**Background**

We supply a large appliance manufacturer that sells under its own name and reopens our price every year. It wants an entry-level robot vacuum cleaner for flats with hard floors and short carpet. The robot cleans by suction only, has no docking station, and is plugged in by hand. It is a cheap product, so cost decides wherever the needs below are met. Volume is 100,000 a year.

**Goals**

- Pick up dust, hair and light crumbs, including dirt along a skirting board.
- Run for one hour on a charge at 14.4 V and 9 W mean draw, and recharge within 8 hours.
- Give a suction of 500 Pa.
- Travel at 0.15 m/s or more, and cross carpet edges and door strips 4 mm high.
- Hold at least 150 ml of dirt. The user empties it and reaches the filter without lifting or turning the robot.
- Last for three one-hour runs a week over five years. Worn consumables may be replaced at home with a screwdriver.

**Constraints**

- Body at most 300 mm across and 85 mm high; soft, flexible parts may reach further. Mass at most 1.4 kg.
- It must touch furniture gently and turn away, must not drive down stairs, and must stop its wheels when picked up.
- Household safety to IEC 60335-2-2. With everything removed that the user can remove by hand, no child's finger may reach the fan.
- It charges from the manufacturer's existing adapter: 19 V DC, 0.6 A, 5.5 x 2.1 mm barrel plug.
- The maker assembles and tests small appliances. It has regular suppliers for castings, machined and sheet-metal parts, textiles, plastic and rubber mouldings, wire parts, packaging, circuit boards, motors and cells.

**Design reasoning**

**What the floor and the user ask**

I aim for 1.2 kg, which is 11.8 N. With about 1 N on a front castor, each drive tyre carries 5.4 N.

- Short carpet: I assume a drag of 15 % of the weight plus 0.5 N for brushes and wiper, 2.3 N in all. On 60 mm wheels that is 0.035 N·m each.
- A 4 mm strip: a 30 mm wheel radius meets it at 30°, so each wheel needs 5.4 N x 30 mm x sin 30° = 0.08 N·m for a moment.
- Energy: one hour at 9 W is 9 Wh.

**Stacking air path, bin and battery**

| Choice | Taken | Alternative | Why it loses |
|---|---|---|---|
| Fan | Flat, under the bin | Behind a bin shortened to 65 mm | Fan moves 32 mm back and pack 24 mm, which takes about half of the 95 N·mm that holds the castor down |
| Bin access | Lifts out under a lid | Drawer at the rear | Saves lid, hinge and latch, but drags its seals sideways at each emptying |
| Wheel gearing | Worm and one spur pair | Three spur stages of 4.6:1 | More efficient, but needs 74-tooth wheels and does not hold when stopped |
| Wheel mounting | Sprung arm | Fixed axle | Cheaper, but the tyres lose their grip when the robot hangs on a strip, and nothing signals a lift |
| Cells | Twelve NiMH AAA | Four lithium-ion | Needs a protection circuit and voltage-controlled charging |

The height adds up as follows: belly at 9 mm, chassis floor to 11, fan room to 26.4, fan cover to 28, squeezed foam to 30, bin to 69.5, its cover to 71, and lid to 75.

The pack lies across the tail. The axle therefore stands 6 mm behind the middle and the wheel motors point forward, which keeps the centre of mass ahead of the axle. Two skids catch a backward rock.

**From mouth to exhaust**

A 70 x 24 mm mouth floats on two trunnions, with a 35° ramp in front and a rubber wiper behind. It can rise about 4.7 mm at the wiper. A folded silicone sleeve joins it to the fan cover. Air then rises through the bin's chimney and flap, passes a mesh and a pleated filter, and goes down a 41 mm pipe to the fan. The fan thus sees filtered air.

The impeller is 58 mm across and turns at 9,000 rpm, so its tip runs at 27 m/s and ρu² is 900 Pa. The 500 Pa asks for 0.56 of that, which suits forward-curved blades.

Inside, the bin measures about 95 x 97 x 27 mm. Less chimney, downpipe and filter housing, that leaves 177 ml.

**Driving, sweeping and blowing**

I take 35 % efficiency for the greased worm drives.

| Axis | Needs | Has |
|---|---|---|
| Wheel | 0.035 N·m steady, 0.08 on a strip | 2 W at 6,400 rpm is 3 mN·m; x 100 x 0.35 = 0.10 N·m. Used at 0.04 rated, 0.25 peak |
| Side brush | Two tufts at an assumed 0.1 N and 66 mm: 13 mN·m | 1 W gives 1.5 mN·m; x 40 x 0.35 = 21 mN·m |
| Fan | 4 mN·m at 9,000 rpm = 3.8 W | 5 W brushless motor on ball bearings |

The wheel ratio is 25 x 64/16 = 100, which gives 64 rpm and 0.20 m/s. At peak torque the pinion's tooth force is 250/16 = 15.6 N, or about 23 MPa at the root over the 4.6 mm of mesh. The 4 mm axle overhangs its bearing by 9.4 mm to the wheel's middle: 5.4 x 9.4/6.3 = 8 MPa.

The gear case is itself the suspension arm. Its spring gives 5.4 N, or 3.6 N at the tyre, so the robot's weight keeps the arm on its upper stop. A lifted wheel drops 13 mm and presses a microswitch.

Each brush sweeps 132 mm and reaches 6 mm past the body's side.

**Touching furniture, stairs and fingers**

The bumper covers the front and slides 4 mm. Its two springs give 1.6 N at rest and 2.9 N at the end, and flags interrupt two light beams. At 0.2 m/s the robot carries 24 mJ and the springs take 9 mJ. A full-speed hit therefore ends on the stop, behind a soft PVC strip.

Three infrared sensors look down at the front and front sides. In steady forward travel the centre one lies 25 mm ahead of the castor's contact point, which leaves 0.13 s at full speed.

No sensor looks down at the rear, so the controller counts travel with the wheels' Hall encoders and goes backwards only over floor just crossed. In a turn on the spot, one tyre's outer edge swings up to 108 mm behind the axle. The other tyre goes forward, and a side sensor, 117 mm from the turning point, looks ahead of it. The robot therefore starts forwards. After 160 mm straight ahead it may back up 30 mm and turn, which leaves 160 - 30 - 108 = 22 mm for slip. After a shorter run it backs up to where it last turned, and turns there. Switching on or lifting clears the count; if the way is then blocked within 160 mm, the robot stops and a lamp flashes.

A domed grille guards the fan when the bin is out. Its widest gap is 4.4 mm, against 5.6 mm for a small child's test finger.

The lid hangs on two arms, 15 mm wide and 3.7 to 4 mm thick with their draft. A 10 N push at the open lid's edge, 174 mm out, gives 10 x 174/2/37 = 24 MPa.

**Materials and processes at 100,000 a year**

Moulds pay back quickly at this volume, so screw bosses, plain bearings and snap catches are moulded in. To save tools, one worm serves all four wheel and brush drives, one pair of gear-case halves serves both wheels, and the left brush gearbox is the right one turned over.

| Pieces | Material | Process and what it asks |
|---|---|---|
| Chassis, shell, lid, pad, buttons, hinge plate, bumper, covers, hubs, mouth, impeller, bin, filter frame, door, socket panel, sensor housings | ABS, clear for bin and bin cover | Injection moulding; walls mostly 1.5 to 2 mm, draft |
| Gear and brush cases, worms, final gears, castor fork, bumper retainer | Acetal | Injection moulding; steel pins run in it without bushes |
| Cluster gears, brush gears, castor roller | PA6 | Injection moulding; flanks skewed only where a straight pull releases them |
| Light guide, eye window | PC | Injection moulding |
| Tyres | TPE | Moulded over the hub, locked by a bead |
| Axles | C10C steel | Cold heading, then knurl and clip groove |
| Motor plates | Galvanised steel | Stamping |
| Sleeve, flap | Silicone | Pressing; the sleeve is stripped off its core |
| Gaskets, pads, wiper, mesh | Foam, rubber, polyester | Die cutting |
| Cushion strip | PVC | Extrusion, cut and curved |
| Springs | Spring steel | Coiling |
| Boards | FR4 | Placed and soldered |

Motors, pack, filter cartridge, latch, switches, jack, pins, clips and screws are bought.

**Wiring round the bin**

The main board lies ahead of the bin. Twelve leads reach keyed sockets on it, and those from the rear run through clips beside the bin well. Wheel leads leave near the arm's pivot and have slack. The pack's own lead lets the pack lie beside its bay while it is plugged in.

**Building and opening it**

1. Castor, drop sensors and fan go into the chassis.
2. Sleeve, spring and mouth are joined to the fan cover on the bench and lowered in together.
3. Brush drives and complete wheel modules drop in from above and are screwed down, followed by the boards.
4. The shell, with lid and buttons already fitted, is held by six screws from below.
5. Bumper, battery and brushes come last.

The user changes a brush with one screw and the pack with two. The filter lifts out of the bin by hand.

**Check against the brief**

| Target | Verdict |
|---|---|
| 300 mm across, 85 mm high | Met: 271.5 over the strip, 75.9 over the buttons |
| 1.4 kg | Not shown: 1.2 kg is my aim. Bought parts without the screws make about 0.31 kg; the rest has to be added up from the model's volumes |
| 1 hour at 9 W | 14.4 V x 0.8 Ah = 11.5 Wh, or 1.28 h; to be tested |
| Recharge in 8 h | 0.8 Ah at 0.2 A, with 40 % extra, takes 5.6 h; to be tested, as the current may fall toward full charge |
| 500 Pa | To be tested |
| 0.15 m/s | Met: 0.20 m/s at rated motor speed |
| 4 mm strips | Clearance met: with the castor on the strip, the tail skids keep 1 mm. Grip to be tested |
| 150 ml, emptied in place | Volume met: 177 ml below the filter. Only about half of it lies below the flap, so how full the bin gets in use is to be tested. Emptying in place met: the lid opens 80° and the bin lifts straight out |
| Skirting boards | 6 mm side reach; pick-up to be tested, as is that of dust, hair and light crumbs on open floor and carpet |
| Gentle touch | Open: at full speed 24 - 9 = 15 mJ are left for stop and strip. The infrared eye must slow the robot to 0.12 m/s before contact, or the springs must take more; then to be tested |
| Stairs | To be tested, forwards and in reverse. No sensor looks down at the rear; there the controller keeps to floor just crossed, with 22 mm to spare for slip |
| Stops when lifted | Switch on each wheel; to be tested |
| Five years, 780 h | Brushed motors to be tested, and so are wear and heat in the plastic worm drives, which slide at 2 m/s; the pack is a consumable |
| IEC 60335-2-2 | Grille gap met; the rest to be tested |
| Adapter | Plug met: 5.5 x 2.1 jack; a full charge from 19 V to be tested |
| Cost | Not costed; tools, bought parts and assembly must be priced before release |

Three more weak spots remain. The small fan lifts little grit, which I accept, as the brief asks only for dust, hair and light crumbs. The wheel drives have no slip clutch and rely on the tyre slipping first, which doesn't help a jammed wheel: the controller must cut a motor whose encoder stands still, and the gears must be checked at stall torque. There is no emergency stop apart from the main switch; whether IEC 60335-2-2 allows that must be settled, or the power button must halt all motors.

design.py (build123d, millimetres) builds the pieces and their assembly, and ends with product, the parts list, where each made piece names the folder of its shop programs. Its other words: bodies: what moves as one, the first standing still; joins: how the copies of a body hold; joints: a tree, each at 0 in the pose drawn; after: joints that move first; flexible: thin and springy; stops: copies that meet at the end of a range; couples: gears, screws, belts and cables; followers: pushed along until they touch; rolls: how it runs on the floor; springs: their two ends; cables: drawn only; order: each copy with the way it comes from, and how far; show: about six seconds of the product at work; along: threaded on before the wire is fixed; bends: pressed aside as the other moves; limbs: a latch, tab or flap that bends as part of its piece; yearly: how many are made in a year; spec: the ratings, loads, sizes and flows of such a product; turn: leaves its place by turning; drives: what moves each axis. Part 1 of 3:

FILE: design.py
"""Robot vacuum cleaner, 270 x 75 mm, suction only. +y is forward, +x is its right side, z = 0 is the floor."""

import math

from build123d import *


# Mouldings and screws
WALL, THIN, RIB = 2, 1.5, 1.1
DRAFT, FINE_DRAFT, LEAD_IN = 1.0, 0.6, 0.3
SLOPE = math.tan(math.radians(DRAFT))
SMALL, MEDIUM, LARGE = 2.2, 2.6, 2.9  # tapping screws
SCREW_LENGTH = {SMALL: 8, MEDIUM: 8, LARGE: 9.5}
PILOT = {SMALL: 1.7, MEDIUM: 2.0, LARGE: 2.3}
CLEAR = {SMALL: 2.5, MEDIUM: 2.9, LARGE: 3.3}
BOSS = {SMALL: 5.0, MEDIUM: 5.6, LARGE: 6.2}

# Body
RADIUS, HEIGHT = 135, 75
CEILING = HEIGHT - WALL
TOP_R, PLATEAU_R, LEDGE_R = 124.5, 108, 123  # the flat top at the rear and in front, and the ledge under the bumper
LEDGE_Z = 68
SHELL_END, SHELL_SLANT = 17, 17  # where the skirt ends at the side, and the slant of that edge
NOTCH_R, BLEND, END_BLEND = 3, 2, 1  # the corners beside the bumper's ends, the edges of the flat top and the ledge, and the skirt's ends
SEAM, BELLY = 17, 9  # shell meets chassis; floor clearance
FLOOR = BELLY + WALL
NOSE_R = 121.3  # front wall of the chassis
FRONT_GAP_Y, FRONT_GAP_Z = 56, 60  # the shell is open behind the bumper
TOWERS, TOWER_TOP, TOWER_BORE = [(45, -110), (108, -52), (94, 68)], 56, 7.0  # shell screws

# Lid, pad and latch
LID_R, LID_Y, LID_FRONT, LID_GAP = 87, -9, 72, 0.5
PAD_LENGTH, PAD_WIDTH, PAD_THICK = 76, 21, 1.5
SHELF = HEIGHT - PAD_THICK - WALL  # underside of the lid below the pad
STAKES, STAKE_D = [(-20, -86), (20, -86)], 2.4
RECESS_Z, LID_BEVEL_Y, LID_RIBS = 68, 43, (56, 61)
HINGE_Y, HINGE_Z, HINGE_PIN = 78, 69, (3, 28)
ARM_X, ARM_THICK, ARM_BOW = 13, 15, (9.2, 13.2)  # gooseneck arms
ARM_ROOT, ARM_ROOT_Y = 1.2, (15, 52)  # the lid thickens by so much toward its arms
HINGE_RIBS, PORT_X = [(10.6, 12.7), (36.2, 38.3)], (12.7, 31.5)
SADDLE_Z = HINGE_Z - HINGE_PIN[0] / 2 - 0.1
LID_OPEN, LID_PUSH = 80, 0.5  # degrees
PORT_EDGE = (LID_FRONT + LID_GAP - HINGE_Y, CEILING - HINGE_Z)  # the open lid's arms rest against this edge of the shell
SPOKE = LID_OPEN + math.degrees(math.atan2(*PORT_EDGE[::-1]) + math.asin((ARM_BOW[1] - ARM_BOW[0]) / 2 / math.hypot(*PORT_EDGE))) + 0.3
LATCH_Y, STRIKER_Z, LATCH_TRAVEL = -85, 63, 1.6
LID_WIRE, LID_COIL_R, LID_COILS, LID_LEGS, LID_PRELOAD = 0.9, 3, 7, (6.4, 11), 25  # torsion spring, and its preload in degrees with the lid open
LID_LEG_ANGLES, LID_SPRING_X, LID_SPRING_PITCH, LID_PEG = (95, 174), -35.5, 0.95, (10, 238)

# Controls
BUTTON_Y, BUTTONS = 90, {"power": (-21.5, 13), "timer": (-4.5, 12)}  # x and diameter
LAMPS, LAMP_D = [(6, 93), (6, 86)], 2
GAUGES, GAUGE = [(22.5, 87), (29, 87)], (3.8, 5.6)  # battery windows
PLATE_TOP, PLATE_UNDER, PLATE_HALF, PLATE_SCREWS = 65, 62.4, 47, [(6, 79), (43.2, 82.5)]  # hinge plate
BUTTON_PLAY, BUTTON_FLANGE = 0.6, 1.2  # play over and under the flange, so that no stack of tolerances holds a switch down
KEY_HEIGHT, KEY_TRAVEL = 5, 0.3  # 6 x 6 tactile switch

# Bumper
BUMPER_INNER, BUMPER_END, BUMPER_SLANT = 116.5, 27.5, 19
BUMPER_CORNER, BUMPER_BLEND = 2.5, 0.7  # its inner corners, and the edge that runs round its top and down its ends
BUMPER_BOTTOM, BUMPER_TRAVEL, BUMPER_YAW = 12.7, 4, 0.9
STRIP_PROUD, STRIP_END = 1.5, 35
STRIP_ANGLE = math.degrees(math.asin(STRIP_END / RADIUS))
STRIP_Z, STRIP_SUNK = (27, 33), 0.5
EYE, EYE_Z = (32, 11), 46  # sensor window
FLAG_X, BEAM_Y, FLAG_GAP, FLAG_Z = 52, 96, 1.7, (48, 54.5)
BUMPER_SPRING_X, BUMPER_SPRING_Y, BUMPER_SPRING_Z = 22, (108, 130), 23
SPRING_PEG = (4.28, 3.8, 14)  # the root that grips a bumper spring, the shank that guides it, and their length
RETAINER_TOP, RETAINER_UNDER, RETAINER_R, RETAINER_ANGLES = 14.7, 12.2, 130.2, (35, 72, 108, 145)
PEG, PEG_D, RETAINER_GRIP = (115.5, 53), 3, 6.1  # pegs guide the bumper

# Gears, greased at assembly
MODULE, PRESSURE_ANGLE, THINNING = 0.5, 20, 0.04
WORM_PITCH_D, WORM_LENGTH, WORM_BORE, WORM_PLAY, WORM_PRESS = 6, 9, 2, 0.02, 0.04
WORM_LEAD = math.pi * MODULE
WORM_D, WORM_ROOT = WORM_PITCH_D + 2 * MODULE, WORM_PITCH_D - 2.5 * MODULE
WORM_GROOVE = WORM_LEAD / 2 + WORM_PLAY - 2.5 * MODULE * math.tan(math.radians(PRESSURE_ANGLE))  # its width at the root
WORM_TEETH, PINION_TEETH, FINAL_TEETH, BRUSH_TEETH = 25, 16, 64, 40
CLUSTER_FACE, BRUSH_FACE = 4, 3  # widths of the worm wheels

# Wheel modules; y and z are counted from the axle, x from the middle of the gear case
TRACK, WHEEL_D, WHEEL_WIDTH, RIM_D, LUGS = 200, 60, 16, 54, 24
AXLE_Y, AXLE_Z, CASE_X = -6, WHEEL_D / 2, 76  # the axle lies behind the centre of mass, so that the castor carries 1 N
WHEEL_OUT = TRACK / 2 - CASE_X
AXLE_D, AXLE_TAIL, AXLE_COLLAR = 4, -14, (7, 1.5)
AXLE_SQUARE, AXLE_SEAT, AXLE_TIP = 3.2, (-4, 6), (3, 7.9)  # the square's ends and the tip are counted from the wheel's middle
CLIP_GROOVE, CLIP_D, CLIP_THICK, CLIP_GAP = 2.3, 6, 0.6, 1.94  # DIN 6799
GROOVE_START, GROOVE_WIDTH = WHEEL_OUT + AXLE_SEAT[1] + 0.05, 0.65
CLUSTER_Y, CLUSTER_PIN = MODULE * (PINION_TEETH + FINAL_TEETH) / 2, (2, 20)
MOTOR_Z = (MODULE * WORM_TEETH + WORM_PITCH_D) / 2
MOTOR_Y, MOTOR_D, MOTOR_LENGTH, MOTOR_HOLES = 30, 24.4, 19.5, 17
MOTOR_PLATE, MOTOR_PLATE_D, MOTOR_TABS = 1, 23, (27.4, 5)
CASE_HALF, GEAR_HALF, CHAMBER_R = 8.6, 7.8, 17.3
CASE_SCREWS, CASE_BOSS = [(-21.3, 0), (21, -12), (23, 17.8)], 7
PIVOT, PIVOT_PIN, DROP = (44.3, -8), (3, 35), 17
WHEEL_SPRING_Y, WHEEL_SPRING_SEAT, BUMP_STOP = 15, 17.5, 19.6
COVER_FOOT, COVER_TOP, COVER_DECK = SEAM - AXLE_Z, 34.2, 28
COVER_HALF, COVER_OUT, COVER_REAR, COVER_FRONT, GUARD_HALF, GUARD_IN = 17, 36, -27, 59.3, 35, 11.5
COVER_SCREWS = [(-20.5, -18), (-20.5, 48), (23, -38.5)]
NOSE_HALF, FIN_FRONT, WHEEL_LEAD_Y = 4, 50.4, 52.5
LIFT_Y, LIFT_THICK, LIFT_HOLES, LIFT_TERMINALS = 35.9, 5.8, [(0.75, 4.9), (7.25, 4.9)], (-1.1, 4, 9.1)  # the switch's face; holes and lugs are counted from its plunger
LIFT_STROKE, LIFT_PRESSED = 2.1, 1.6  # it trips at 0.8
LIFT_STOP = LIFT_Y + LIFT_STROKE - LIFT_PRESSED  # the cover stops the fin here, before the plunger bottoms
LIFT_PEGS = [(x, LIFT_Y - y) for x, y in LIFT_HOLES]

# Side brushes
BRUSH, BRUSH_BOX_Z, BRUSH_R, TUFTS, BRUSH_PARK = (75, 75), 27, 66, 2, -140  # the tips pass the body's side and front
BRUSH_WORM_Y = (MODULE * BRUSH_TEETH + WORM_PITCH_D) / 2
BRUSH_MOTOR_X, BRUSH_MOTOR = -11.5, (25, 20, 15)
BRUSH_SCREWS, BRUSH_EAR = [(-22, 27.6), (9, -13.5)], 1.3
BRUSH_SHAFT_D, BRUSH_HEX, BRUSH_SHAFT_END, BRUSH_BOSS = 7, (5, 3), 10, (10.4, 11)
HUB_D, HUB_FLAT, HUB_BOTTOM, HUB_CONE = 20, 13, 6.5, 50  # only the cone stands below the belly
HUB_TOP, COLLAR_D, COLLAR_Z = BRUSH_SHAFT_END + BRUSH_HEX[1] - 0.1, 23, 13.8
TUFT_D, TUFT_R, TUFT_DIP, TUFT_DEPTH = 2.5, 8.4, 30, 4.5  # the dip lays the ends of the bristles on the floor
TUFT_Z = HUB_BOTTOM + (TUFT_R - HUB_FLAT / 2) * math.tan(math.radians(HUB_CONE))

# Castor
CASTOR_Y, CASTOR_TRAIL, ROLLER_D, ROLLER_WIDTH, ROLLER_PIN = 94, 5, 16, 11, (2, 16)
WELL_D, WELL_Z, STEM_D, STEM_TOP = 30, 22, 5, 30

# Air path
FAN_Y, IMPELLER_D, BLADES, EYE_D = -12, 58, 29, 40
FAN_BASE, FAN_ROTOR, FAN_BOLTS_R = (30, 3.2), (24, 15, 23), 11.5  # diameter and height; diameter, from and to
VOLUTE_R, VOLUTE_STEP, OUTLET_X, FAN_CLIP_Y = 32.5, 2.8, 34, -36
DECK = 26.4  # underside of the fan cover
DECK_TOP = DECK + 1.6
DECK_SCREWS = [(-34, -48), (41, -26), (-34, 67), (34, 67)]
GRILLE_PITCH, GRILLE_BAR, GRILLE_DOME = 5, 1.3, (12, 3.5)  # radius of the dome's crown, and its height
MOUTH, THROAT = (35, 34, 58), (27, 39, 50)  # half width, rear and front
INLET_PIVOT, INLET_LIFT, INLET_BOTTOM, SPOUT = (68, 14), 7.5, 5.5, 3
INLET_ARM, TRUNNION, INLET_NOSE, INLET_RAMP = (18, 22), (3, 26), 61.5, 35
HOOK, INLET_SPRING_Y = (42, 34, 41), 58.5
SLEEVE_FOLD, SLEEVE_SETBACK, SLEEVE_WALL, SLEEVE_CUFF = 4.5, 1.2, 0.9, 1.3  # silicone of 30 Shore A; in front the fold is set back from the spring
WIPER = (66, 12.5, 1.5)
FOAM, SQUEEZE, GASKET_WIDTH, FOAM_PAD = 3, 1, 3.2, (30, 16)  # soft EPDM sponge, 8 kPa at this squeeze
BIN, BIN_CORNER, BIN_SEAT, BIN_RIM = (49, -43, 57), 8, DECK_TOP + FOAM - SQUEEZE, 69.5
BEAD = 1.2  # width and height of the two beads that seal under the bin
BIN_BOTTOM = BIN_SEAT + BEAD
TRAY_Z, CHIMNEY_TOP, DOWNPIPE_D = 59.5, 47, EYE_D
BIN_STEP, STEP_TOP = 2.2, TRAY_Z - FOAM + SQUEEZE  # the wall steps out; the filter frame seals on the step, and the bin rests on its underside
STEP_UNDER, RIM_X = STEP_TOP - THIN, BIN[0] + BIN_STEP
GASKET_EDGE, BIN_KEY = 0.2, (1.1, BIN[1] - 5.5)  # the filter gasket's edge, from the bin's lower wall; half width and back of the key
FILTER, FILTER_Z, FILTER_FLOOR, PLEATS, MESH = (42, 13, 51), (57.5, 66), 56.3, 30, 0.3
CATCH_Y, CATCH_WIDTH, CATCH_WINDOW, CATCH_TAB, GRIP = -3, 12, 12.8, 49.5, (21, 41, -28, -4)
CLICK_Y, CLICK_WIDTH, CLICK_Z, CLICK_END, CLICK_GRIP, CLICK_BEND = 15, 10, 52, 48, 0.8, 3.2  # two sprung legs hold the bin down
CLICK_POCKET = (RIM_X + 4.3, CATCH_Y - 10.5, CLICK_Y + 6.5)
CLICK_X = CLICK_POCKET[0] - (BIN_RIM - CLICK_Z) * SLOPE  # the edge of the shell that they catch under
FLAP_PEGS, FLAP_LIFT = [(-18, 52.6), (0, 52.6), (18, 52.6)], 30
VENT_X, VENT_PITCH, VENTS, VENT_Y = 67, 5.5, 4, (-70, -44)

# Electrics
PACK, PACK_Y, DOOR_SCREW_X, DOOR_SEAT = (90, 32, 21.5), -77, 55, 11.4  # twelve AAA cells
BAY_TOP, PACK_PAD_X = FLOOR + PACK[2] + FOAM - SQUEEZE, 34
PLUG_ROOM, PLUG_Z = (23, 14, 47), (37, 43, 55)  # half length, half width and roof, for finger and thumb; foot of plug, foot and top of socket
BOARD_Z, BOARD_THICK, BOARD_R, BOARD_HALF, BOARD_REAR = 42, 1.6, 118, 70, 66
BOARD_TOP = BOARD_Z + BOARD_THICK
BOARD_SCREWS, BOARD_PROP = [(45, 70), (33, 108.5)], (11.5, 83)
SERIES, WIRE_D = {"XH": (2.5, 7), "PH": (2, 6), "ZH": (1.5, 4.5)}, 1  # pitch and height of JST's sockets; 26 AWG
SOCKETS = {"battery": ("XH", -13, 71), "charger": ("PH", 2, 70), "fan": ("PH", 15, 70), "centre drop": ("ZH", -21, 109),
           **{f"{name} {lead}": (series, side * x, y) for name, side in (("right", 1), ("left", -1))
              for lead, series, x, y in (("brush", "PH", 36, 70), ("lift", "ZH", 55, 70), ("wheel", "PH", 65.5, 74), ("drop", "ZH", 65.5, 87))}}
SENSOR_PINS = {"+5V": "red", "DROP": "white", "GND": "black", "IR": "yellow"}  # pins 1 to 4 at both ends of every drop sensor's lead
PANEL_ANGLE, PANEL, PANEL_BOARD_Z = -132, (17, 35), 19.5  # about z from the front; half width and top
PANEL_BOARD, PANEL_SCREW = (18, 106, 130), (13.5, 110.5)
JACK_X, SLIDER_X, SLIDER_TRAVEL, PANEL_SOCKET = -8, 7.5, 2.2, (0, 110)
PANEL_PARTS = (PANEL_BOARD[2] + 0.5, PANEL_BOARD_Z + BOARD_THICK)  # y and z of the faces of jack and switch
JACK_LUGS = [(JACK_X + x, PANEL_PARTS[0] - y) for x, y in ((0, 13.7), (0, 7.7), (-4.7, 10.7))]  # PJ-102AH
SLIDER_PITCH, SLIDER_DRILL = 4.7, 1.85  # C&K 1101M2S3AQE2
SLIDER_LUGS = [(SLIDER_X + k * SLIDER_PITCH, PANEL_PARTS[0] - 8.9) for k in (-1, 0, 1)]
SENSORS = [(114.5, -64), (114.5, 0), (114.5, 64)]  # radius, and angle about z from the front
SENSOR, SENSOR_Z, SENSOR_THICK, SENSOR_EYE_X, SENSOR_SCREW_X, SENSOR_LEAD_X = (13.5, 3.5), 20, 1.2, 2.6, 10, -11.5
SENSOR_PLUG_Z, SENSOR_HEAD = SENSOR_Z + SENSOR_THICK + SERIES["ZH"][1], 4.5  # the board is wider under its socket
CLIPS = [(50, -8), (50, 28)]
SKID = (22, -112, 3.5)  # place and height


def both(*points):
    """The points and their mirror images on the left side."""
    return [(side * p[0], *p[1:]) for p in points for side in (1, -1)]


def nearest(edges, *points):
    return [edges.sort_by_distance(p)[0] for p in points]


def polar(radius, angle, centre=(0, 0)):
    return centre[0] + radius * math.cos(math.radians(angle)), centre[1] + radius * math.sin(math.radians(angle))


def disc(diameter, x=0, y=0):
    with BuildSketch() as sketch, Locations((x, y)):
        Circle(diameter / 2)
    return sketch.sketch


def hexagon(across_flats):
    with BuildSketch() as sketch:
        RegularPolygon(across_flats / 2, 6, major_radius=False)
    return sketch.sketch


def outline(*corners):
    """A polygon; a third number rounds that corner."""
    points = [c[:2] for c in corners]
    if sum(a[0] * b[1] - a[1] * b[0] for a, b in zip(points, points[1:] + points[:1])) < 0:
        points.reverse()
    with BuildSketch() as sketch:
        Polygon(*points, align=None)
        for x, y, radius in (c for c in corners if len(c) > 2 and c[2] > 0.1):
            fillet(sketch.vertices().sort_by_distance((x, y, 0))[0], radius)
    return sketch.sketch


def oblong(x0, x1, y0, y1, radius=0):
    return outline((x0, y0, radius), (x1, y0, radius), (x1, y1, radius), (x0, y1, radius))


def slot(start, end, width):
    with BuildSketch() as sketch:
        SlotCenterPoint(((start[0] + end[0]) / 2, (start[1] + end[1]) / 2), end, width)
    return sketch.sketch


def duct(size, grow=0, radius=4):
    """A rounded opening, symmetric about x = 0, from its half width, rear and front."""
    half, rear, front = size
    return oblong(-half - grow, half + grow, rear - grow, front + grow, radius + grow)


def inset(line, wall):
    """The corners of an open line, moved to its right by wall; their radii follow."""
    ways = [(Vector(b[:2]) - Vector(a[:2])).normalized() for a, b in zip(line, line[1:])]
    corners = []
    for corner, a, b in zip(line, ways[:1] + ways, ways + ways[-1:]):
        shift = (a + b).cross(Vector(0, 0, 1)) * (wall / (1 + a.dot(b)))
        radius = corner[2] + math.copysign(wall, a.cross(b).Z) if len(corner) > 2 else 0
        corners.append((corner[0] + shift.X, corner[1] + shift.Y, radius))
    return corners


def prism(sketches, start, end, angle=DRAFT, mode=Mode.ADD, plane=Plane.XY):
    """Extrudes sketches along the plane's normal from start to end, where they are narrower by the draft angle."""
    solids = []
    for face in (f for s in (sketches if isinstance(sketches, list) else [sketches]) for f in s.faces()):
        with BuildPart() as tool:
            extrude(plane.offset(start) * face, end - start, dir=plane.z_dir)
            if angle:
                sides = [f for f in tool.faces() if abs(f.normal_at().dot(plane.z_dir)) < 0.01]
                draft(sides, plane.offset(start), angle if end > start else -angle)
        solids.append(tool.part.solid())
    add(solids, mode=mode)


def pocket(sketches, start, end, angle=DRAFT, plane=Plane.XY):
    prism(sketches, start, end, angle, Mode.SUBTRACT, plane)


def posts(points, diameter, start, end, angle=FINE_DRAFT, plane=Plane.XY):
    prism([disc(diameter, *p) for p in points], start, end, angle, plane=plane)


def holes(points, diameter, start, end, angle=0, plane=Plane.XY):
    pocket([disc(diameter, *p) for p in points], start, end, angle, plane)


def lead_ins(points, diameter, mouth, way, plane=Plane.XY):
    """Chamfers the mouths of bores that run from mouth along (1) or against (-1) the plane's normal."""
    holes(points, diameter + 2 * LEAD_IN, mouth, mouth + way * (LEAD_IN + 0.1), 45, plane)


def bosses(points, screw, root, tip, plane=Plane.XY):
    """Screw bosses, cored down to their root."""
    posts(points, BOSS[screw], root - math.copysign(0.5, tip - root), tip, plane=plane)
    holes(points, PILOT[screw] + 0.05, tip, root - math.copysign(0.5, tip - root), FINE_DRAFT, plane)


def turned(*corners, mode=Mode.ADD, plane=Plane.XY):
    """Revolves an outline of (radius, height) about the plane's normal."""
    with BuildPart() as tool:
        revolve(Plane.XZ * outline(*corners), Axis.Z)
    add(plane * tool.part, mode=mode)


def gear(teeth, thinning=THINNING):
    """Involute teeth, the first one on +x."""
    pitch, alpha = MODULE * teeth / 2, math.radians(PRESSURE_ANGLE)
    base, root, tip = pitch * math.cos(alpha), pitch - 1.25 * MODULE, pitch + MODULE
    radii = (max(base, root), pitch, tip)
    lean = [math.acos(base / r) for r in radii]
    half = [math.degrees((WORM_LEAD / 2 - thinning) / (2 * pitch) + math.tan(alpha) - alpha - math.tan(a) + a) for a in lean]
    with BuildLine() as tooth:
        for way in (-1, 1):
            ThreePointArc(*(polar(r, way * h) for r, h in zip(radii, half)))
            if base > root:
                Line(polar(root, way * half[0]), polar(base, way * half[0]))
        Line(polar(tip, -half[2]), polar(tip, half[2]))
        Line(polar(root, half[0]), polar(root, 360 / teeth - half[0]))
    with BuildSketch() as sketch:
        make_face([edge.rotate(Axis.Z, k * 360 / teeth) for k in range(teeth) for edge in tooth.edges()])
    return sketch.sketch


def worm_wheel(teeth, face):
    """Teeth about z = 0, skewed right-handed by the worm's lead angle; the half of each flank that would undercut the mould stays straight"""
    relief = face / 2 * MODULE / WORM_PITCH_D
    turn, end = math.degrees(relief / (MODULE * teeth)), gear(teeth, THINNING + relief)
    with BuildPart() as wheel:
        loft([Pos(0, 0, -face / 2) * Rot(0, 0, -turn) * end, gear(teeth), Pos(0, 0, face / 2) * Rot(0, 0, turn) * end], ruled=True)
    return wheel.part


ALONG_Y = Plane(origin=(0, 0, 0), x_dir=(0, 0, 1), z_dir=(0, 1, 0))  # sketches in (z, x)
SIDEWAYS = Plane.YZ  # sketches in (y, z)


# ---------------------------------------------------------------- Top shell, lid and controls

def behind(end, slant, wall=0):
    """The plan of all that lies behind a pair of slanted edges, which reach the rim at y = end."""
    rise, far = math.tan(math.radians(slant)), RADIUS + 60
    apex = end + rise * math.sqrt(RADIUS**2 - end**2) - wall / math.cos(math.radians(slant))
    return outline((-far, apex - rise * far), (-far, -far), (far, -far), (far, apex - rise * far), (0, apex))


def slant_point(end, slant, radius):
    """About where the right one of those edges crosses a circle."""
    y = end + (RADIUS - radius) * math.sin(math.radians(slant))
    return math.sqrt(radius**2 - y**2), y


def lid_plan(grow=0):
    with BuildSketch() as sketch:
        add(disc(2 * (LID_R + grow), 0, LID_Y))
        add(oblong(-LID_R, LID_R, LID_FRONT + grow, RADIUS), mode=Mode.SUBTRACT)
    return sketch.sketch


def pad_arc(grow=0):
    """The circle that bounds the push pad in front."""
    rise = PAD_WIDTH - (LID_R - math.sqrt(LID_R**2 - (PAD_LENGTH / 2) ** 2))
    radius = ((PAD_LENGTH / 2) ** 2 + rise**2) / (2 * rise)
    return disc(2 * (radius + grow), 0, LID_Y - LID_R + PAD_WIDTH - radius)


def gauge_plan(x, y, grow=0):
    """A battery-shaped window."""
    w, h = GAUGE[0] / 2 + grow, GAUGE[1] / 2 + grow
    nub = 0.9 + grow
    return outline((x - w, y - h), (x + w, y - h), (x + w, y + h), (x + nub, y + h), (x + nub, y + h + 0.8),
                   (x - nub, y + h + 0.8), (x - nub, y + h), (x - w, y + h))


def shell_skin(wall=0):
    """The solid under the top shell's outside, or under a surface that lies so far inside it."""
    foot = SEAM - wall
    rear = [(0, HEIGHT), (TOP_R, HEIGHT), (TOP_R + 1, HEIGHT - 2.8), (RADIUS - 0.9, HEIGHT - 5.6, 10), (RADIUS, foot)]
    front = [(0, HEIGHT), (PLATEAU_R + 0.5, HEIGHT), (PLATEAU_R + 2.5, LEDGE_Z), (LEDGE_R, LEDGE_Z, 3.5), (LEDGE_R + 0.8, foot)]
    with BuildPart() as skin:
        turned(*inset(rear, wall), (0, foot))
        prism(behind(SHELL_END + 0.9, SHELL_SLANT, wall), foot - 1, HEIGHT + 1, mode=Mode.INTERSECT)
        turned(*inset(front, wall), (0, foot))
        split(bisect_by=Plane.XY.offset(foot + 0.1 * wall))
        fillet(nearest(skin.edges(), *both((*slant_point(SHELL_END, SHELL_SLANT, PLATEAU_R + 1.5 - wall), (HEIGHT + LEDGE_Z) / 2 - wall))), NOTCH_R + wall)
        ledge = skin.faces().filter_by(Plane.XY).sort_by(Axis.Z)[-2]
        fillet(ledge.edges().sort_by(SortBy.LENGTH)[:-1], BLEND + wall)
        if not wall:
            fillet(skin.faces().sort_by(Axis.Z)[-1].edges(), BLEND)
            fillet(nearest(skin.edges(), *both((RADIUS - 1, SHELL_END, HEIGHT / 2))), END_BLEND)
    return skin.part


def shell_hollows(wall=0):
    """The lid's recess and the bin's well, with a slot for its key and pockets for its legs, grown by wall; the pockets' walls end at CLICK_Z."""
    with BuildPart() as hollows:
        prism(lid_plan(LID_GAP + wall), HEIGHT + 1, RECESS_Z - wall)
        prism(duct(BIN, BIN_STEP + 0.4 + wall, BIN_CORNER), BIN_RIM, STEP_UNDER - wall)
        prism(duct(BIN, 0.6 + wall, BIN_CORNER), STEP_TOP, BIN_SEAT - wall)
        prism(duct((BIN_KEY[0] + 0.9, BIN_KEY[1] - 0.9, BIN[1] + 3), wall, 1), BIN_RIM, BIN_SEAT - wall)
        prism(duct(CLICK_POCKET, wall, 1), BIN_RIM, CLICK_Z + WALL - wall if wall else CLICK_END - 1)
    return hollows.part


def shell_notches():
    """The opening behind the bumper and the notch for the socket panel."""
    with BuildPart() as notches:
        prism(oblong(-2 * RADIUS, 2 * RADIUS, FRONT_GAP_Y, 2 * RADIUS), SEAM - 1, FRONT_GAP_Z)
        with Locations(Rot(0, 0, PANEL_ANGLE)):
            prism(duct((PANEL[0], TOP_R, 2 * RADIUS), 0.2, 1), SEAM - 1, PANEL[1] + 0.2)
    return notches.part


def arm_ports():
    """Where the lid's arms pass into the shell."""
    with BuildPart() as ports:
        prism([oblong(side * PORT_X[0], side * PORT_X[1], LID_FRONT - 9, LID_FRONT + 3) for side in (1, -1)], RECESS_Z - 3, CEILING, FINE_DRAFT)
    return ports.part


def make_top_shell():
    with BuildPart() as shell:
        add(shell_skin())
        add(shell_skin(WALL), mode=Mode.SUBTRACT)
        add(shell_notches(), mode=Mode.SUBTRACT)
        # Lid recess and bin well
        add(shell_hollows(WALL).split(Plane.XY.offset(CEILING + 0.5), Keep.BOTTOM))
        add(shell_hollows(), mode=Mode.SUBTRACT)
        chamfer(shell.faces().sort_by(Axis.Z)[-1].inner_wires()[0].edges(), 0.4)
        pocket(duct((BIN[0] - 4, BIN[1] + 2, BIN[2] - 0.8), 0, 6), BIN_SEAT + 1, BIN_SEAT - 3, 0)
        pocket(oblong(-5.1, 5.1, LATCH_Y - 3.6, LATCH_Y + 3.6), RECESS_Z + 1, RECESS_Z - 3, 0)
        # Hinge bearings
        add(arm_ports(), mode=Mode.SUBTRACT)
        prism([oblong(side * a, side * b, LID_FRONT + 1.5, HINGE_Y + 3.5) for a, b in HINGE_RIBS for side in (1, -1)], CEILING + 0.5, SADDLE_Z, FINE_DRAFT)
        pocket(slot((HINGE_Y, HINGE_Z - 3), (HINGE_Y, HINGE_Z), HINGE_PIN[0] + 0.2), -PLATE_HALF, PLATE_HALF, 0, SIDEWAYS)
        # Bosses for the chassis and the hinge plate
        bosses(both(*TOWERS[:2]), LARGE, CEILING, TOWER_TOP)
        bosses(both(TOWERS[2]), LARGE, LEDGE_Z - WALL, TOWER_TOP)
        bosses(both(*PLATE_SCREWS), SMALL, CEILING, PLATE_TOP)
        # Ribs that keep the lift switches on their pegs
        prism([oblong(x - 0.75, x + 0.75, y, y + 4.5) for x, y in both((CASE_X + LIFT_PEGS[1][0] + 2.2, AXLE_Y + LIFT_PEGS[1][1]))], CEILING + 0.5, AXLE_Z + COVER_DECK + LIFT_THICK + 0.2)
        # Buttons and lamps
        openings = [disc(d + 0.4, x, BUTTON_Y) for x, d in BUTTONS.values()] + [disc(LAMP_D + 0.2, *p) for p in LAMPS] + [gauge_plan(*p, 0.1) for p in GAUGES]
        pocket(openings, HEIGHT + 1, CEILING - 1, 0)
        for x, d in BUTTONS.values():
            lead_ins([(x, BUTTON_Y)], d + 0.4, CEILING, 1)
    return shell.part


def gooseneck():
    """The lid's arm seen from the side."""
    hinge = (HINGE_Y, HINGE_Z)
    with BuildSketch() as sketch:
        add(disc(2 * ARM_BOW[1], *hinge))
        add(disc(2 * ARM_BOW[0], *hinge), mode=Mode.SUBTRACT)
        add(outline(hinge, polar(30, SPOKE, hinge), (HINGE_Y - 30, CEILING + 0.5), (HINGE_Y, CEILING + 0.5)), mode=Mode.INTERSECT)
        add(slot(hinge, polar(sum(ARM_BOW) / 2 - 0.05, SPOKE, hinge), ARM_BOW[1] - ARM_BOW[0]))
        add(disc(HINGE_PIN[0] + 3, *hinge))
        add(disc(HINGE_PIN[0] + 0.15, *hinge), mode=Mode.SUBTRACT)
    return sketch.sketch


def make_lid():
    with BuildPart() as lid:
        prism(lid_plan(), CEILING, HEIGHT, 0)
        fillet(lid.edges().group_by(Axis.Z)[-1], 0.4)
        # A bevel under the front edge clears the shell as the lid swings
        pocket(outline((LID_FRONT - 1.5, CEILING), (LID_FRONT + 1, CEILING), (LID_FRONT + 1, CEILING + 2.4)), -LID_R, LID_R, 0, SIDEWAYS)
        with BuildPart(mode=Mode.SUBTRACT):
            turned((LID_R - 1.5, CEILING), (LID_R + 1, CEILING), (LID_R + 1, CEILING + 2.4), plane=Plane((0, LID_Y, 0)))
            prism(oblong(-LID_R, LID_R, LID_BEVEL_Y, RADIUS), CEILING, HEIGHT, 0, Mode.INTERSECT)
        # Rim, ribs and the shelf for the pad
        prism(lid_plan() - lid_plan(-1.2) - oblong(-LID_R, LID_R, LID_BEVEL_Y - 1, RADIUS), CEILING, SHELF, 0)
        prism([oblong(side * x - RIB / 2, side * x + RIB / 2, -64, 46) for x in LID_RIBS for side in (1, -1)], CEILING, RECESS_Z + 1.7, FINE_DRAFT)
        prism([oblong(-LID_RIBS[0], LID_RIBS[0], y - RIB / 2, y + RIB / 2) for y in (-46, -62)], CEILING, SHELF, 0)
        prism(lid_plan() & pad_arc(0.15 + WALL), CEILING, SHELF, 0)
        pocket(pad_arc(0.15), HEIGHT + 1, HEIGHT - PAD_THICK, 0)
        holes(STAKES, STAKE_D + 0.2, HEIGHT, SHELF - 1)
        # Striker, and the feet that end the push
        striker = outline((SHELF, -1), (STRIKER_Z + 2.4, -1), (STRIKER_Z + 2, -1.8), (STRIKER_Z + 1.4, -1.8), (STRIKER_Z, -0.7),
                          (STRIKER_Z, 0.7), (STRIKER_Z + 1.4, 1.8), (STRIKER_Z + 2, 1.8), (STRIKER_Z + 2.4, 1), (SHELF, 1))
        prism(striker, LATCH_Y - 1.5, LATCH_Y + 1.5, 0, plane=ALONG_Y)
        posts(both((12, LATCH_Y)), 2.4, SHELF, RECESS_Z + (HINGE_Y - LATCH_Y + 1.2) * math.sin(math.radians(LID_PUSH)), 0)
        # Arms, their thick root, and the peg that the spring bears on
        with BuildPart():
            prism(outline((ARM_ROOT_Y[0], CEILING), (ARM_ROOT_Y[1], CEILING - ARM_ROOT), (LID_FRONT, CEILING - ARM_ROOT), (LID_FRONT, CEILING)), -LID_R, LID_R, 0, plane=SIDEWAYS)
            prism(lid_plan(-3.5), CEILING, SHELF, 0, Mode.INTERSECT)
        for side in (1, -1):
            prism(gooseneck(), side * ARM_X, side * (ARM_X + ARM_THICK), FINE_DRAFT, plane=SIDEWAYS)
        posts([polar(*LID_PEG, (HINGE_Y, HINGE_Z))], 2, -ARM_X - ARM_THICK, -ARM_X - ARM_THICK - 2.6, 0, SIDEWAYS)
    return lid.part


def make_push_pad(staked=True):
    head_d, head = 4.2, 0.9
    with BuildPart() as pad:
        prism(lid_plan() & pad_arc(), HEIGHT - PAD_THICK, HEIGHT, 0)
        chamfer(pad.edges().group_by(Axis.Z)[-1], 0.3)
        # Heat stakes
        if staked:
            posts(STAKES, STAKE_D, HEIGHT - PAD_THICK, SHELF, 0)
            posts(STAKES, head_d, SHELF, SHELF - head, 0)
        else:
            posts(STAKES, STAKE_D, HEIGHT - PAD_THICK, SHELF - head * (head_d / STAKE_D) ** 2, 0)
    return pad.part


def make_button(diameter):
    r, key, flange = diameter / 2, BOARD_TOP + KEY_HEIGHT, CEILING - BUTTON_PLAY
    with BuildPart() as button:
        with BuildSketch(Plane.XZ):
            with BuildLine():
                RadiusArc((0, HEIGHT + 0.9), (r, HEIGHT - 0.1), (r**2 + 1) / 2)
                Polyline((r, HEIGHT - 0.1), (r, flange), (r + 1, flange), (r + 1, flange - BUTTON_FLANGE), (r - 1.2, flange - BUTTON_FLANGE),
                         (r - 1.3, CEILING + 0.6), (1.7, CEILING + 1.1), (1.4, key), (0, key), (0, HEIGHT + 0.9))  # flange and stem
            make_face()
        revolve(axis=Axis.Z)
    return button.part


def make_light_guide():
    bar = PLATE_TOP + THIN
    with BuildPart() as guide:
        prism([gauge_plan(*p) for p in GAUGES], HEIGHT, CEILING, 0)
        posts(LAMPS, LAMP_D, HEIGHT, CEILING, 0)
        # Pipes and the bar that joins them
        prism([oblong(x - 2.1, x + 2.1, y - 3, y + 3.8) for x, y in GAUGES], bar, CEILING, FINE_DRAFT)
        posts(LAMPS, 3.4, bar, CEILING)
        prism(oblong(LAMPS[0][0] - 2.4, GAUGES[1][0] + 2.8, LAMPS[1][1] - 2.8, LAMPS[0][1] + 2.4, 1), PLATE_TOP, bar, 0)
        posts(LAMPS + GAUGES, 3.4, PLATE_TOP, BOARD_TOP + 2)
    return guide.part


def make_hinge_plate():
    """Shuts the hinge pins in, keeps the buttons in their holes, and guides them and the light pipes."""
    under = PLATE_UNDER
    with BuildPart() as plate:
        prism(duct((PLATE_HALF, HINGE_Y - 2.7, BUTTON_Y + 8)), under, PLATE_TOP, 0)
        pocket([oblong(side * PORT_X[0], side * PORT_X[1], HINGE_Y - 6, HINGE_Y + 3.5, 0.8) for side in (1, -1)], under, PLATE_TOP, 0)
        saddles = ((HINGE_RIBS[0][0] - 1, HINGE_RIBS[0][1] - 0.1), (HINGE_RIBS[1][0], HINGE_RIBS[1][1] + 1))
        prism([oblong(side * a, side * b, HINGE_Y - 1.9, HINGE_Y + 1.9) for a, b in saddles for side in (1, -1)], PLATE_TOP, SADDLE_Z, FINE_DRAFT)
        ends = (HINGE_RIBS[0][0] - 1, HINGE_RIBS[1][1] + 1.1)  # keep the pins from creeping out
        prism([oblong(x - 0.7, x + 0.7, y - 2, y + 2) for x, y in both(*[(end, HINGE_Y) for end in ends])], PLATE_TOP, HINGE_Z + 1, FINE_DRAFT)
        prism([disc(d + 1.8, x, BUTTON_Y) - disc(d - 1, x, BUTTON_Y) for x, d in BUTTONS.values()], PLATE_TOP, CEILING - BUTTON_FLANGE - 2 * BUTTON_PLAY, FINE_DRAFT)
        holes([(x, BUTTON_Y) for x, _ in BUTTONS.values()] + LAMPS + GAUGES, 3.7, under, PLATE_TOP)
        holes(both(*PLATE_SCREWS), CLEAR[SMALL], under, PLATE_TOP)
    return plate.part


def lid_spring_path():
    """Centre line of the torsion spring about z: the shell's leg, the coils, the lid's leg."""
    wrap = 360 * LID_COILS + LID_LEG_ANGLES[1] - LID_LEG_ANGLES[0]
    with BuildLine() as path:
        coils = Helix(LID_SPRING_PITCH, wrap / 360 * LID_SPRING_PITCH, LID_COIL_R)
        Line(coils @ 0 - Vector(0, LID_LEGS[0]), coils @ 0)
        Line(coils @ 1, coils @ 1 + Vector(polar(LID_LEGS[1], wrap + 90)))
    return path.wire()


def make_lid_spring():
    """Torsion spring; its close coils are drawn as a ring"""
    path, r = lid_spring_path(), LID_WIRE / 2
    with BuildPart() as spring:
        prism(disc(2 * (LID_COIL_R + r + 0.02)) - disc(2 * (LID_COIL_R - r - 0.02)), -r - 0.02, (path @ 1).Z + r + 0.02, 0)
        for end, way, length in ((0, 1, LID_LEGS[0]), (1, -1, LID_LEGS[1])):
            posts([(0, 0)], LID_WIRE, 0, length, 0, Plane(path @ end, z_dir=(path % end) * way))
    return spring.part


# ---------------------------------------------------------------- Bumper

def bumper_line(wall=0):
    """The bumper's outside in section, from its inner edge over the shoulder to its foot."""
    return inset([(BUMPER_INNER, HEIGHT), (RADIUS, HEIGHT - 1.4, 12), (RADIUS, BUMPER_BOTTOM)], wall)


def retainer_screws():
    return [polar(RETAINER_R, angle) for angle in RETAINER_ANGLES]


def eye_plan(grow=0):
    return oblong(EYE_Z - EYE[1] / 2 - grow, EYE_Z + EYE[1] / 2 + grow, -EYE[0] / 2 - grow, EYE[0] / 2 + grow, 3 + grow)


def make_bumper():
    inner = RADIUS - WALL
    outside, inside = bumper_line(), bumper_line(WALL)
    with BuildPart() as bumper:
        turned(*outside, (inner, BUMPER_BOTTOM + 0.08), inside[1], (BUMPER_INNER, inside[0][1]))
        # The shelf that rides on the chassis
        turned((inner + 0.5, SEAM + 0.05), (inner - 6.7, SEAM + 0.45), (inner - 6.7, SEAM + 1.45), (inner + 0.5, SEAM + 1.85))
        pocket(behind(BUMPER_END, BUMPER_SLANT), 0, HEIGHT + 1, 0)
        fillet(nearest(bumper.edges(), *both((*slant_point(BUMPER_END, BUMPER_SLANT, BUMPER_INNER), HEIGHT - WALL / 2))), BUMPER_CORNER)
        fillet(bumper.edges().group_by(Axis.Z)[-1], BUMPER_BLEND)
        pocket((disc(2 * RADIUS + 2) - disc(2 * (RADIUS - STRIP_SUNK))) & oblong(-RADIUS, RADIUS, STRIP_END - 0.5, RADIUS + 2), *STRIP_Z, 0)
        # Sensor opening, screw lugs, spring seats and flags
        pocket(eye_plan(), inner - 5, RADIUS + 1, 0, ALONG_Y)
        with BuildPart():
            for x, y in retainer_screws():
                prism(oblong(RETAINER_TOP - 0.2, RETAINER_TOP + RETAINER_GRIP + 1.4, x - 2.5, x + 2.5), y + 12, y - 2.4, FINE_DRAFT, plane=ALONG_Y)
            pegs, seat = [(BUMPER_SPRING_Z, x) for x in (BUMPER_SPRING_X, -BUMPER_SPRING_X)], BUMPER_SPRING_Y[1]
            root, shank, length = SPRING_PEG
            posts(pegs, 6, RADIUS, seat, plane=ALONG_Y)
            posts(pegs, root, seat, seat - 2, 0, ALONG_Y)
            posts(pegs, root, seat - 2, seat - 3, 15, ALONG_Y)
            posts(pegs, shank, seat - 2, seat - length + 2, plane=ALONG_Y)
            posts(pegs, shank - 0.3, seat - length + 2, seat - length, 20, ALONG_Y)
            prism([oblong(*FLAG_Z, x - 1, x + 1) for x in (FLAG_X, -FLAG_X)], LEDGE_R + 4, BEAM_Y + FLAG_GAP, FINE_DRAFT, plane=ALONG_Y)
            prism(disc(2 * inner + 1), RETAINER_TOP, HEIGHT, 0, Mode.INTERSECT)
        holes(retainer_screws(), PILOT[SMALL], RETAINER_TOP - 1, RETAINER_TOP + RETAINER_GRIP)
    return bumper.part


def make_cushion_strip():
    with BuildPart() as strip:
        section = Plane.XZ.rotated((0, 0, STRIP_ANGLE)) * oblong(RADIUS - STRIP_SUNK, RADIUS + STRIP_PROUD, *STRIP_Z)
        revolve(section, Axis.Z, 180 - 2 * STRIP_ANGLE)
    return strip.part


def make_eye_window():
    """Infrared window."""
    inner = RADIUS - WALL
    with BuildPart() as window:
        prism(eye_plan(-0.1), inner - 5, RADIUS + 1, 0, plane=ALONG_Y)
        prism(disc(2 * RADIUS), 0, HEIGHT, 0, Mode.INTERSECT)
        with BuildPart():
            prism(eye_plan(2), inner - 5, RADIUS + 1, 0, plane=ALONG_Y)
            prism(disc(2 * inner), 0, HEIGHT, 0, Mode.INTERSECT)
        holes([(0, 0)], 2 * (inner - 1.1), 0, HEIGHT)
    return window.part


def make_bumper_retainer():
    """Hooks under the chassis' flange; its slots end the bumper's travel."""
    under, width = RETAINER_UNDER, PEG_D + 0.4
    with BuildPart() as retainer:
        prism((disc(2 * (RADIUS - WALL - 0.2)) - disc(2 * (NOSE_R + 1), 0, BUMPER_TRAVEL)) & oblong(-RADIUS, RADIUS, STRIP_END, RADIUS), under, RETAINER_TOP, 0)
        pocket([slot((x, y + 0.2), (x, y + BUMPER_TRAVEL - 0.2), width) for x, y in both(PEG)], under, RETAINER_TOP, 0)
        holes(retainer_screws(), CLEAR[SMALL], under, RETAINER_TOP)
    return retainer.part


# ---------------------------------------------------------------- Chassis

def chassis_skin(wall=0):
    """The solid over the chassis' underside, or over a surface that lies so far inside it."""
    top = SEAM + wall
    rear = [(RADIUS - 0.2, top + 0.5), (RADIUS - 0.3, SEAM - 2.5, 3), (RADIUS - 9, BELLY, 8), (0, BELLY)]
    front = [(NOSE_R + 0.1, top + 0.5), (NOSE_R - 0.1, BELLY, 1.5), (0, BELLY)]
    with BuildPart() as skin:
        turned(*inset(rear, wall), (0, top + 0.5))
        prism(behind(SHELL_END + 0.8, SHELL_SLANT, wall), top + 1, BELLY - 1, mode=Mode.INTERSECT)
        turned(*inset(front, wall), (0, top + 0.5))
        split(bisect_by=Plane.XY.offset(top), keep=Keep.BOTTOM)
    return skin.part


def door_plan(grow=0):
    return oblong(-DOOR_SCREW_X - 6.5 - grow, DOOR_SCREW_X + 6.5 + grow, PACK_Y - PACK[1] / 2 - 2.5 - grow, PACK_Y + PACK[1] / 2 + 2.5 + grow, 4 + grow)


def chassis_hollows(wall=0):
    """What is open from below, grown by wall: battery bay with the room for its plug, screw towers, posts, castor well and brush collars."""
    mouth = BELLY - 1 if not wall else BELLY + 0.5
    with BuildPart() as hollows:
        prism(door_plan(0.2 + wall), mouth, FLOOR + wall, 0)
        prism(duct((PACK[0] / 2, PACK_Y - PACK[1] / 2, PACK_Y + PACK[1] / 2), 1 + wall, 0.5), mouth, BAY_TOP + wall)
        length, half, roof = PLUG_ROOM
        prism(duct((length, PACK_Y - half, PACK_Y + half), wall, 2), BAY_TOP - 1 + wall, roof + wall)
        posts(both((DOOR_SCREW_X, PACK_Y)), 9 + 2 * wall, mouth, DOOR_SEAT + WALL + wall, DRAFT)
        posts(both(*TOWERS), TOWER_BORE + 1.6 * wall, mouth, TOWER_TOP - WALL + wall)
        posts(both(*BOARD_SCREWS), 4.2 + 1.6 * wall, mouth, BOARD_Z - 9.5 + wall)
        posts(DECK_SCREWS, 3.6 + 1.6 * wall, mouth, DECK - 9.5 + wall)
        posts([(0, CASTOR_Y)], WELL_D + 2 * wall, mouth, WELL_Z + wall, DRAFT)
        posts(both(BRUSH), COLLAR_D + 2 * wall, mouth, COLLAR_Z + wall, DRAFT)
    return hollows.part


def volute_plan(grow=0):
    """A spiral of four arcs round the impeller, with an outlet toward +x."""
    centres = [polar(VOLUTE_STEP / math.sqrt(2), angle, (0, FAN_Y)) for angle in (45, 135, 225, 315)]
    starts = (-40, 0, 90, 180, 270)
    with BuildSketch() as sketch:
        with BuildLine():
            arcs = [CenterArc(c, VOLUTE_R + grow + (k - 1) * VOLUTE_STEP, starts[k], starts[k + 1] - starts[k]) for k, c in enumerate(centres)]
            tongue, rear = arcs[0] @ 0, arcs[-1] @ 1
            end = OUTLET_X + (0 if grow else 1)
            Polyline(rear, (end, rear.Y), (end, tongue.Y), tongue)
        make_face()
    return sketch.sketch


def fan_bolts():
    return [polar(FAN_BOLTS_R, angle, (0, FAN_Y)) for angle in (90, 210, 330)]


def sensor_places():
    return [Rot(0, 0, angle) * Pos(0, radius) for radius, angle in SENSORS]

def make_chassis():
    """Carries every module."""
    pivot_y, pivot_z = INLET_PIVOT
    with BuildPart() as chassis:
        add(chassis_skin())
        # The flange that the bumper rides on, with notches for its lugs and pegs for its slots
        prism(disc(2 * (LEDGE_R + 0.7)), SEAM, SEAM - WALL, 0)
        prism(disc(2 * (RADIUS - 3), 0, -BUMPER_TRAVEL) & oblong(-RADIUS, RADIUS, STRIP_END + 7, RADIUS), SEAM, SEAM - WALL, 0)
        pocket([oblong(x - 4.5, x + 4.5, y - BUMPER_TRAVEL - 3, RADIUS, 1) - disc(2 * (NOSE_R + 0.4)) for x, y in retainer_screws()], SEAM + 1, SEAM - 3, 0)
        posts(both(PEG), PEG_D, SEAM - WALL, RETAINER_UNDER - 0.4)
        add(chassis_skin(WALL), mode=Mode.SUBTRACT)
        # The lip that centres the shell, and the backing of the socket panel
        lip = (disc(2 * (RADIUS - WALL - 0.15)) - disc(2 * (RADIUS - WALL - 1.45))) & oblong(-RADIUS, RADIUS, -RADIUS, SHELL_END - 5)
        prism(lip, SEAM - 2.6, SEAM, 0)
        prism(lip - Rot(0, 0, PANEL_ANGLE) * duct((PANEL[0] + 2.4, TOP_R, RADIUS + 5), 0, 0), SEAM, SEAM + 2.5, 0)
        with Locations(Rot(0, 0, PANEL_ANGLE)):
            bosses(both(PANEL_SCREW), MEDIUM, FLOOR, PANEL_BOARD_Z)
            prism([oblong(x - 0.8, x + 0.8, PANEL_BOARD[2] - 8, PANEL_BOARD[2] - 0.5) for x in (-15.5, 0, 15.5)], FLOOR + 0.9, PANEL_BOARD_Z, FINE_DRAFT)
            prism([oblong(x - 0.9, x + 0.9, PANEL_BOARD[2] - 8, PANEL_BOARD[2] - 4) for x in (-15.5, 0, 15.5)], FLOOR - 0.5, FLOOR + 1, 0)
        # Battery bay, towers, posts, castor well and brush collars
        add(chassis_hollows(WALL))
        bosses(both((DOOR_SCREW_X, PACK_Y)), MEDIUM, DOOR_SEAT + 2 * WALL, DOOR_SEAT + WALL + 8.5)
        posts(both((DOOR_SCREW_X, PACK_Y)), PILOT[MEDIUM] + 0.5, DOOR_SEAT + WALL + 7, DOOR_SEAT + WALL + 8.5, 0)
        bosses(both(*BOARD_SCREWS), MEDIUM, BOARD_Z - 9.5 + WALL + 0.4, BOARD_Z)
        posts([(0, CASTOR_Y)], STEM_D + 3.8, WELL_Z + 1, STEM_TOP)
        posts(both(BOARD_PROP), 3.6, FLOOR - 0.5, BOARD_Z)
        posts(both(BRUSH), BRUSH_BOSS[0] + 3, COLLAR_Z + 1, BRUSH_BOX_Z - BRUSH_BOSS[1] + 1.8, 0)
        add(chassis_hollows(), mode=Mode.SUBTRACT)
        holes(both((DOOR_SCREW_X, PACK_Y)), PILOT[MEDIUM], DOOR_SEAT, DOOR_SEAT + WALL + 7)
        pocket(oblong(-4.1, 4.1, PACK_Y - 2.6, PACK_Y + 2.6), PLUG_ROOM[2] + 3, PLUG_ROOM[2] - 1, 0)
        holes(both(*TOWERS), CLEAR[LARGE], TOWER_TOP + 1, TOWER_TOP - 3)
        holes([(0, CASTOR_Y)], STEM_D + 0.25, WELL_Z, STEM_TOP, FINE_DRAFT)
        lead_ins([(0, CASTOR_Y)], STEM_D + 0.25, WELL_Z, 1)
        holes(both(BRUSH), BRUSH_BOSS[0] + 0.2, BRUSH_BOX_Z, COLLAR_Z + WALL)
        holes(both(BRUSH), BRUSH_SHAFT_D + 0.8, BRUSH_BOX_Z, COLLAR_Z - 1)
        bosses(both(*[(BRUSH[0] + x, BRUSH[1] + y) for x, y in BRUSH_SCREWS]), MEDIUM, FLOOR, BRUSH_BOX_Z - BRUSH_EAR)
        # Volute, fan seat and the posts of the fan cover
        with BuildPart():
            prism(volute_plan(THIN + 0.2), FLOOR - 0.5, DECK, FINE_DRAFT)
            pocket(volute_plan(), DECK, FLOOR - 0.5, FINE_DRAFT)
        holes(fan_bolts(), 2.4, FLOOR + 1, BELLY - 1)
        prism((disc(FAN_BASE[0] + 2.8, 0, FAN_Y) - disc(FAN_BASE[0] + 0.3, 0, FAN_Y)) - oblong(-4, 4, FAN_Y - FAN_BASE[0], FAN_Y), FLOOR - 0.5, FLOOR + 1.5, 0)
        prism([oblong(x - 0.6, x + 0.6, FAN_CLIP_Y - 2, FAN_CLIP_Y + 2) for x in (-1.6, 1.6)], FLOOR - 0.5, FLOOR + 2.6, 0)  # keeps the lead under the impeller
        bosses(DECK_SCREWS, SMALL, DECK - 9.5 + WALL + 0.4, DECK)
        # Inlet opening, bearings and the pads for its hooks
        pocket(duct((MOUTH[0] + 2.4, MOUTH[1] - 5.8, INLET_NOSE + 0.9), 0, 2), FLOOR + 1, BELLY - 1, 0)
        prism([oblong(side * (INLET_ARM[1] + 0.3), side * TRUNNION[1], pivot_y - 3.4, pivot_y + 3.4) for side in (1, -1)], FLOOR - 0.5, pivot_z + 2.6, FINE_DRAFT)
        pocket(slot((pivot_y, pivot_z), (pivot_y, pivot_z + 5), TRUNNION[0] + 0.25), -TRUNNION[1] - 1, TRUNNION[1] + 1, 0, SIDEWAYS)
        pocket(outline((pivot_y, pivot_z - 1.2), (pivot_y + 2.6, pivot_z + 3), (pivot_y - 2.6, pivot_z + 3)), -TRUNNION[1] - 1, TRUNNION[1] + 1, 0, SIDEWAYS)
        prism([oblong(side * (HOOK[0] - 2.5), side * (HOOK[0] - 0.5), *HOOK[1:]) for side in (1, -1)], FLOOR - 0.5, pivot_z - THIN, 0)
        # Wheel wells
        for side in (1, -1):
            with Locations((side * CASE_X, AXLE_Y)):
                prism(cover_plan(0, side) - cover_plan(THIN + 0.1, side), FLOOR - 0.5, SEAM, FINE_DRAFT)
                bosses([(side * x, y) for x, y in COVER_SCREWS], MEDIUM, FLOOR, SEAM)
                arm = oblong(side * -13, side * WHEEL_OUT, COVER_REAR + 2.2, GUARD_HALF - 3, 2)
                wheel = oblong(side * (COVER_HALF - 1.8), side * (COVER_OUT - 2.2), 2.8 - GUARD_HALF, GUARD_HALF - 2.8, 1)
                pocket(arm + wheel, FLOOR + 1, BELLY - 1, 0)
        # Drop sensors
        with Locations(*sensor_places()):
            pocket(oblong(-6.3, 6.3, -3.1, 3.1, 0.5), FLOOR + 1, BELLY - 1, 0)
            bosses([(SENSOR_SCREW_X, 0)], SMALL, FLOOR + 1, SENSOR_Z - 1.2)
            posts([(SENSOR_SCREW_X, 0)], BOSS[SMALL] + 0.1, FLOOR - 0.5, FLOOR + 0.5, 0)
        # Troughs for the bumper springs, flared toward the front
        seat, top, bed = BUMPER_SPRING_Y[0], BUMPER_SPRING_Z + 3.5, BUMPER_SPRING_Z - 2.6
        outside, inside = [(4.3, seat - 1.6), (4.3, seat + 3.5), (5.8, seat + 7)], [(2.85, seat - 0.04), (2.85, seat + 3.5), (4.8, seat + 8)]
        with BuildPart(mode=Mode.PRIVATE) as trough:
            prism(outline(*outside, *[(-x, y) for x, y in reversed(outside)]), FLOOR - 0.5, top, FINE_DRAFT)
            pocket(outline(*inside, *[(-x, y) for x, y in reversed(inside)]), top, FLOOR - 0.5, FINE_DRAFT)
            prism(oblong(-0.7, 0.7, seat - 1, seat + 7), FLOOR - 0.5, bed, FINE_DRAFT)
            pocket(outline((seat + 3.5, bed), (seat + 8, bed - 2.5), (seat + 8, bed + 1)), -1, 1, 0, SIDEWAYS)
        with Locations(*both((BUMPER_SPRING_X, 0))):
            add(trough.part)
        # Cable clips, exhaust slots and tail skids
        prism([oblong(x + dx - 0.7, x + dx + 0.7, y - 2, y + 2) for x, y in both(*CLIPS) for dx in (-2.4, 2.4)], FLOOR - 0.5, FLOOR + 9, FINE_DRAFT)
        vents = [(VENT_X + k * VENT_PITCH, k * 0.8) for k in range(VENTS)]
        pocket([slot((x, VENT_Y[0] + rise), (x, VENT_Y[1] - 3 + rise), 3) for x, rise in both(*vents)], FLOOR + 1, BELLY - 1, 0)
        for x, y, height in both(SKID):
            with BuildPart():
                prism(disc(30, y, BELLY + 15 - height), x - 1.5, x + 1.5, 0, plane=SIDEWAYS)
                prism(oblong(x - 1, x + 1, y - 15, y + 15), BELLY + 0.5, BELLY - height - 1, 2, Mode.INTERSECT)
    return chassis.part


def make_battery_door():
    cups = both((DOOR_SCREW_X, PACK_Y))
    with BuildPart() as door:
        prism(door_plan(), BELLY, FLOOR, 0)
        posts(cups, 8.5, FLOOR, DOOR_SEAT + WALL, DRAFT)
        holes(cups, 5.6, BELLY, DOOR_SEAT)
        holes(cups, CLEAR[MEDIUM], BELLY, DOOR_SEAT + WALL)
    return door.part


def make_socket_panel():
    """Frames the charging jack and the main switch; drawn at the front."""
    half, top = PANEL
    board, inner = PANEL_BOARD_Z + BOARD_THICK, RADIUS - WALL - 0.45
    with BuildPart() as panel:
        prism(outline((SEAM, -half), (top, -half + 0.3), (top, half - 0.3), (SEAM, half)), TOP_R, RADIUS + 1, 0, plane=ALONG_Y)
        prism(disc(2 * (RADIUS - 0.3)), 0, HEIGHT, 0, Mode.INTERSECT)
        with BuildPart():
            prism(oblong(SEAM, top + 2, -half - 2, half + 2), TOP_R, RADIUS + 1, 0, plane=ALONG_Y)
            prism(disc(2 * inner), 0, HEIGHT, 0, Mode.INTERSECT)
        holes([(0, 0)], 2 * (inner - 1.2), 0, HEIGHT)
        pocket([disc(11, board + 6.5, JACK_X), oblong(board + 1.3, board + 5.3, SLIDER_X - 3, SLIDER_X + 3, 0.5)], TOP_R, RADIUS + 1, 0, ALONG_Y)
    return panel.part


def make_sensor_housing():
    """Keeps the light of a drop sensor's lamp from its receiver."""
    half, side = SENSOR
    with BuildPart() as housing:
        prism(oblong(-6.5, half, -side, side, 0.8), SENSOR_Z, SENSOR_Z - 1.2, 0)
        prism(oblong(-6.5, 6.5, -side, side, 0.8), SENSOR_Z - 1.2, FLOOR, FINE_DRAFT)
        prism(oblong(-6.2, 6.2, -3, 3, 0.5), FLOOR, BELLY + 0.3, 0)
        holes(both((SENSOR_EYE_X, 0)), 4.2, SENSOR_Z, BELLY, FINE_DRAFT)
        holes([(SENSOR_SCREW_X, 0)], CLEAR[SMALL], SENSOR_Z, SENSOR_Z - 2)
    return housing.part


# ---------------------------------------------------------------- Wheel modules

def make_worm():
    """Single start, right hand; a groove lies on +x at z = 0."""
    half, flare = WORM_GROOVE / 2, math.tan(math.radians(PRESSURE_ANGLE))
    root, out = WORM_ROOT / 2, WORM_D / 2 + 0.2
    section = Plane.XZ * outline((root, -half), (out, -half - (out - root) * flare), (out, half + (out - root) * flare), (root, half))
    with BuildPart() as groove:
        with BuildLine():
            helix = Helix(WORM_LEAD, WORM_LEAD, root)
        sweep(section, helix, is_frenet=True)
    with BuildPart() as worm:
        Cylinder(WORM_D / 2, WORM_LENGTH)
        chamfer(worm.edges().filter_by(GeomType.CIRCLE), 0.3)
        holes([(0, 0)], WORM_BORE, -WORM_LENGTH, WORM_LENGTH)
        chamfer(worm.edges().group_by(Axis.Z)[0].sort_by(SortBy.LENGTH)[0], 0.3)
        for turn in range(-4, 4):
            add(Pos(0, 0, turn * WORM_LEAD) * groove.part, mode=Mode.SUBTRACT)
    return worm.part


def make_cluster_gear():
    """Worm wheel and pinion in one."""
    with BuildPart() as cluster:
        add(worm_wheel(WORM_TEETH, CLUSTER_FACE))
        prism(gear(PINION_TEETH), CLUSTER_FACE / 2, GEAR_HALF, 0)
        posts([(0, 0)], 5, -CLUSTER_FACE / 2, -GEAR_HALF)
        holes([(0, 0)], CLUSTER_PIN[0] + 0.2, -GEAR_HALF, GEAR_HALF)
        for side in (1, -1):
            lead_ins([(0, 0)], CLUSTER_PIN[0] + 0.2, side * GEAR_HALF, -side)
    return cluster.part
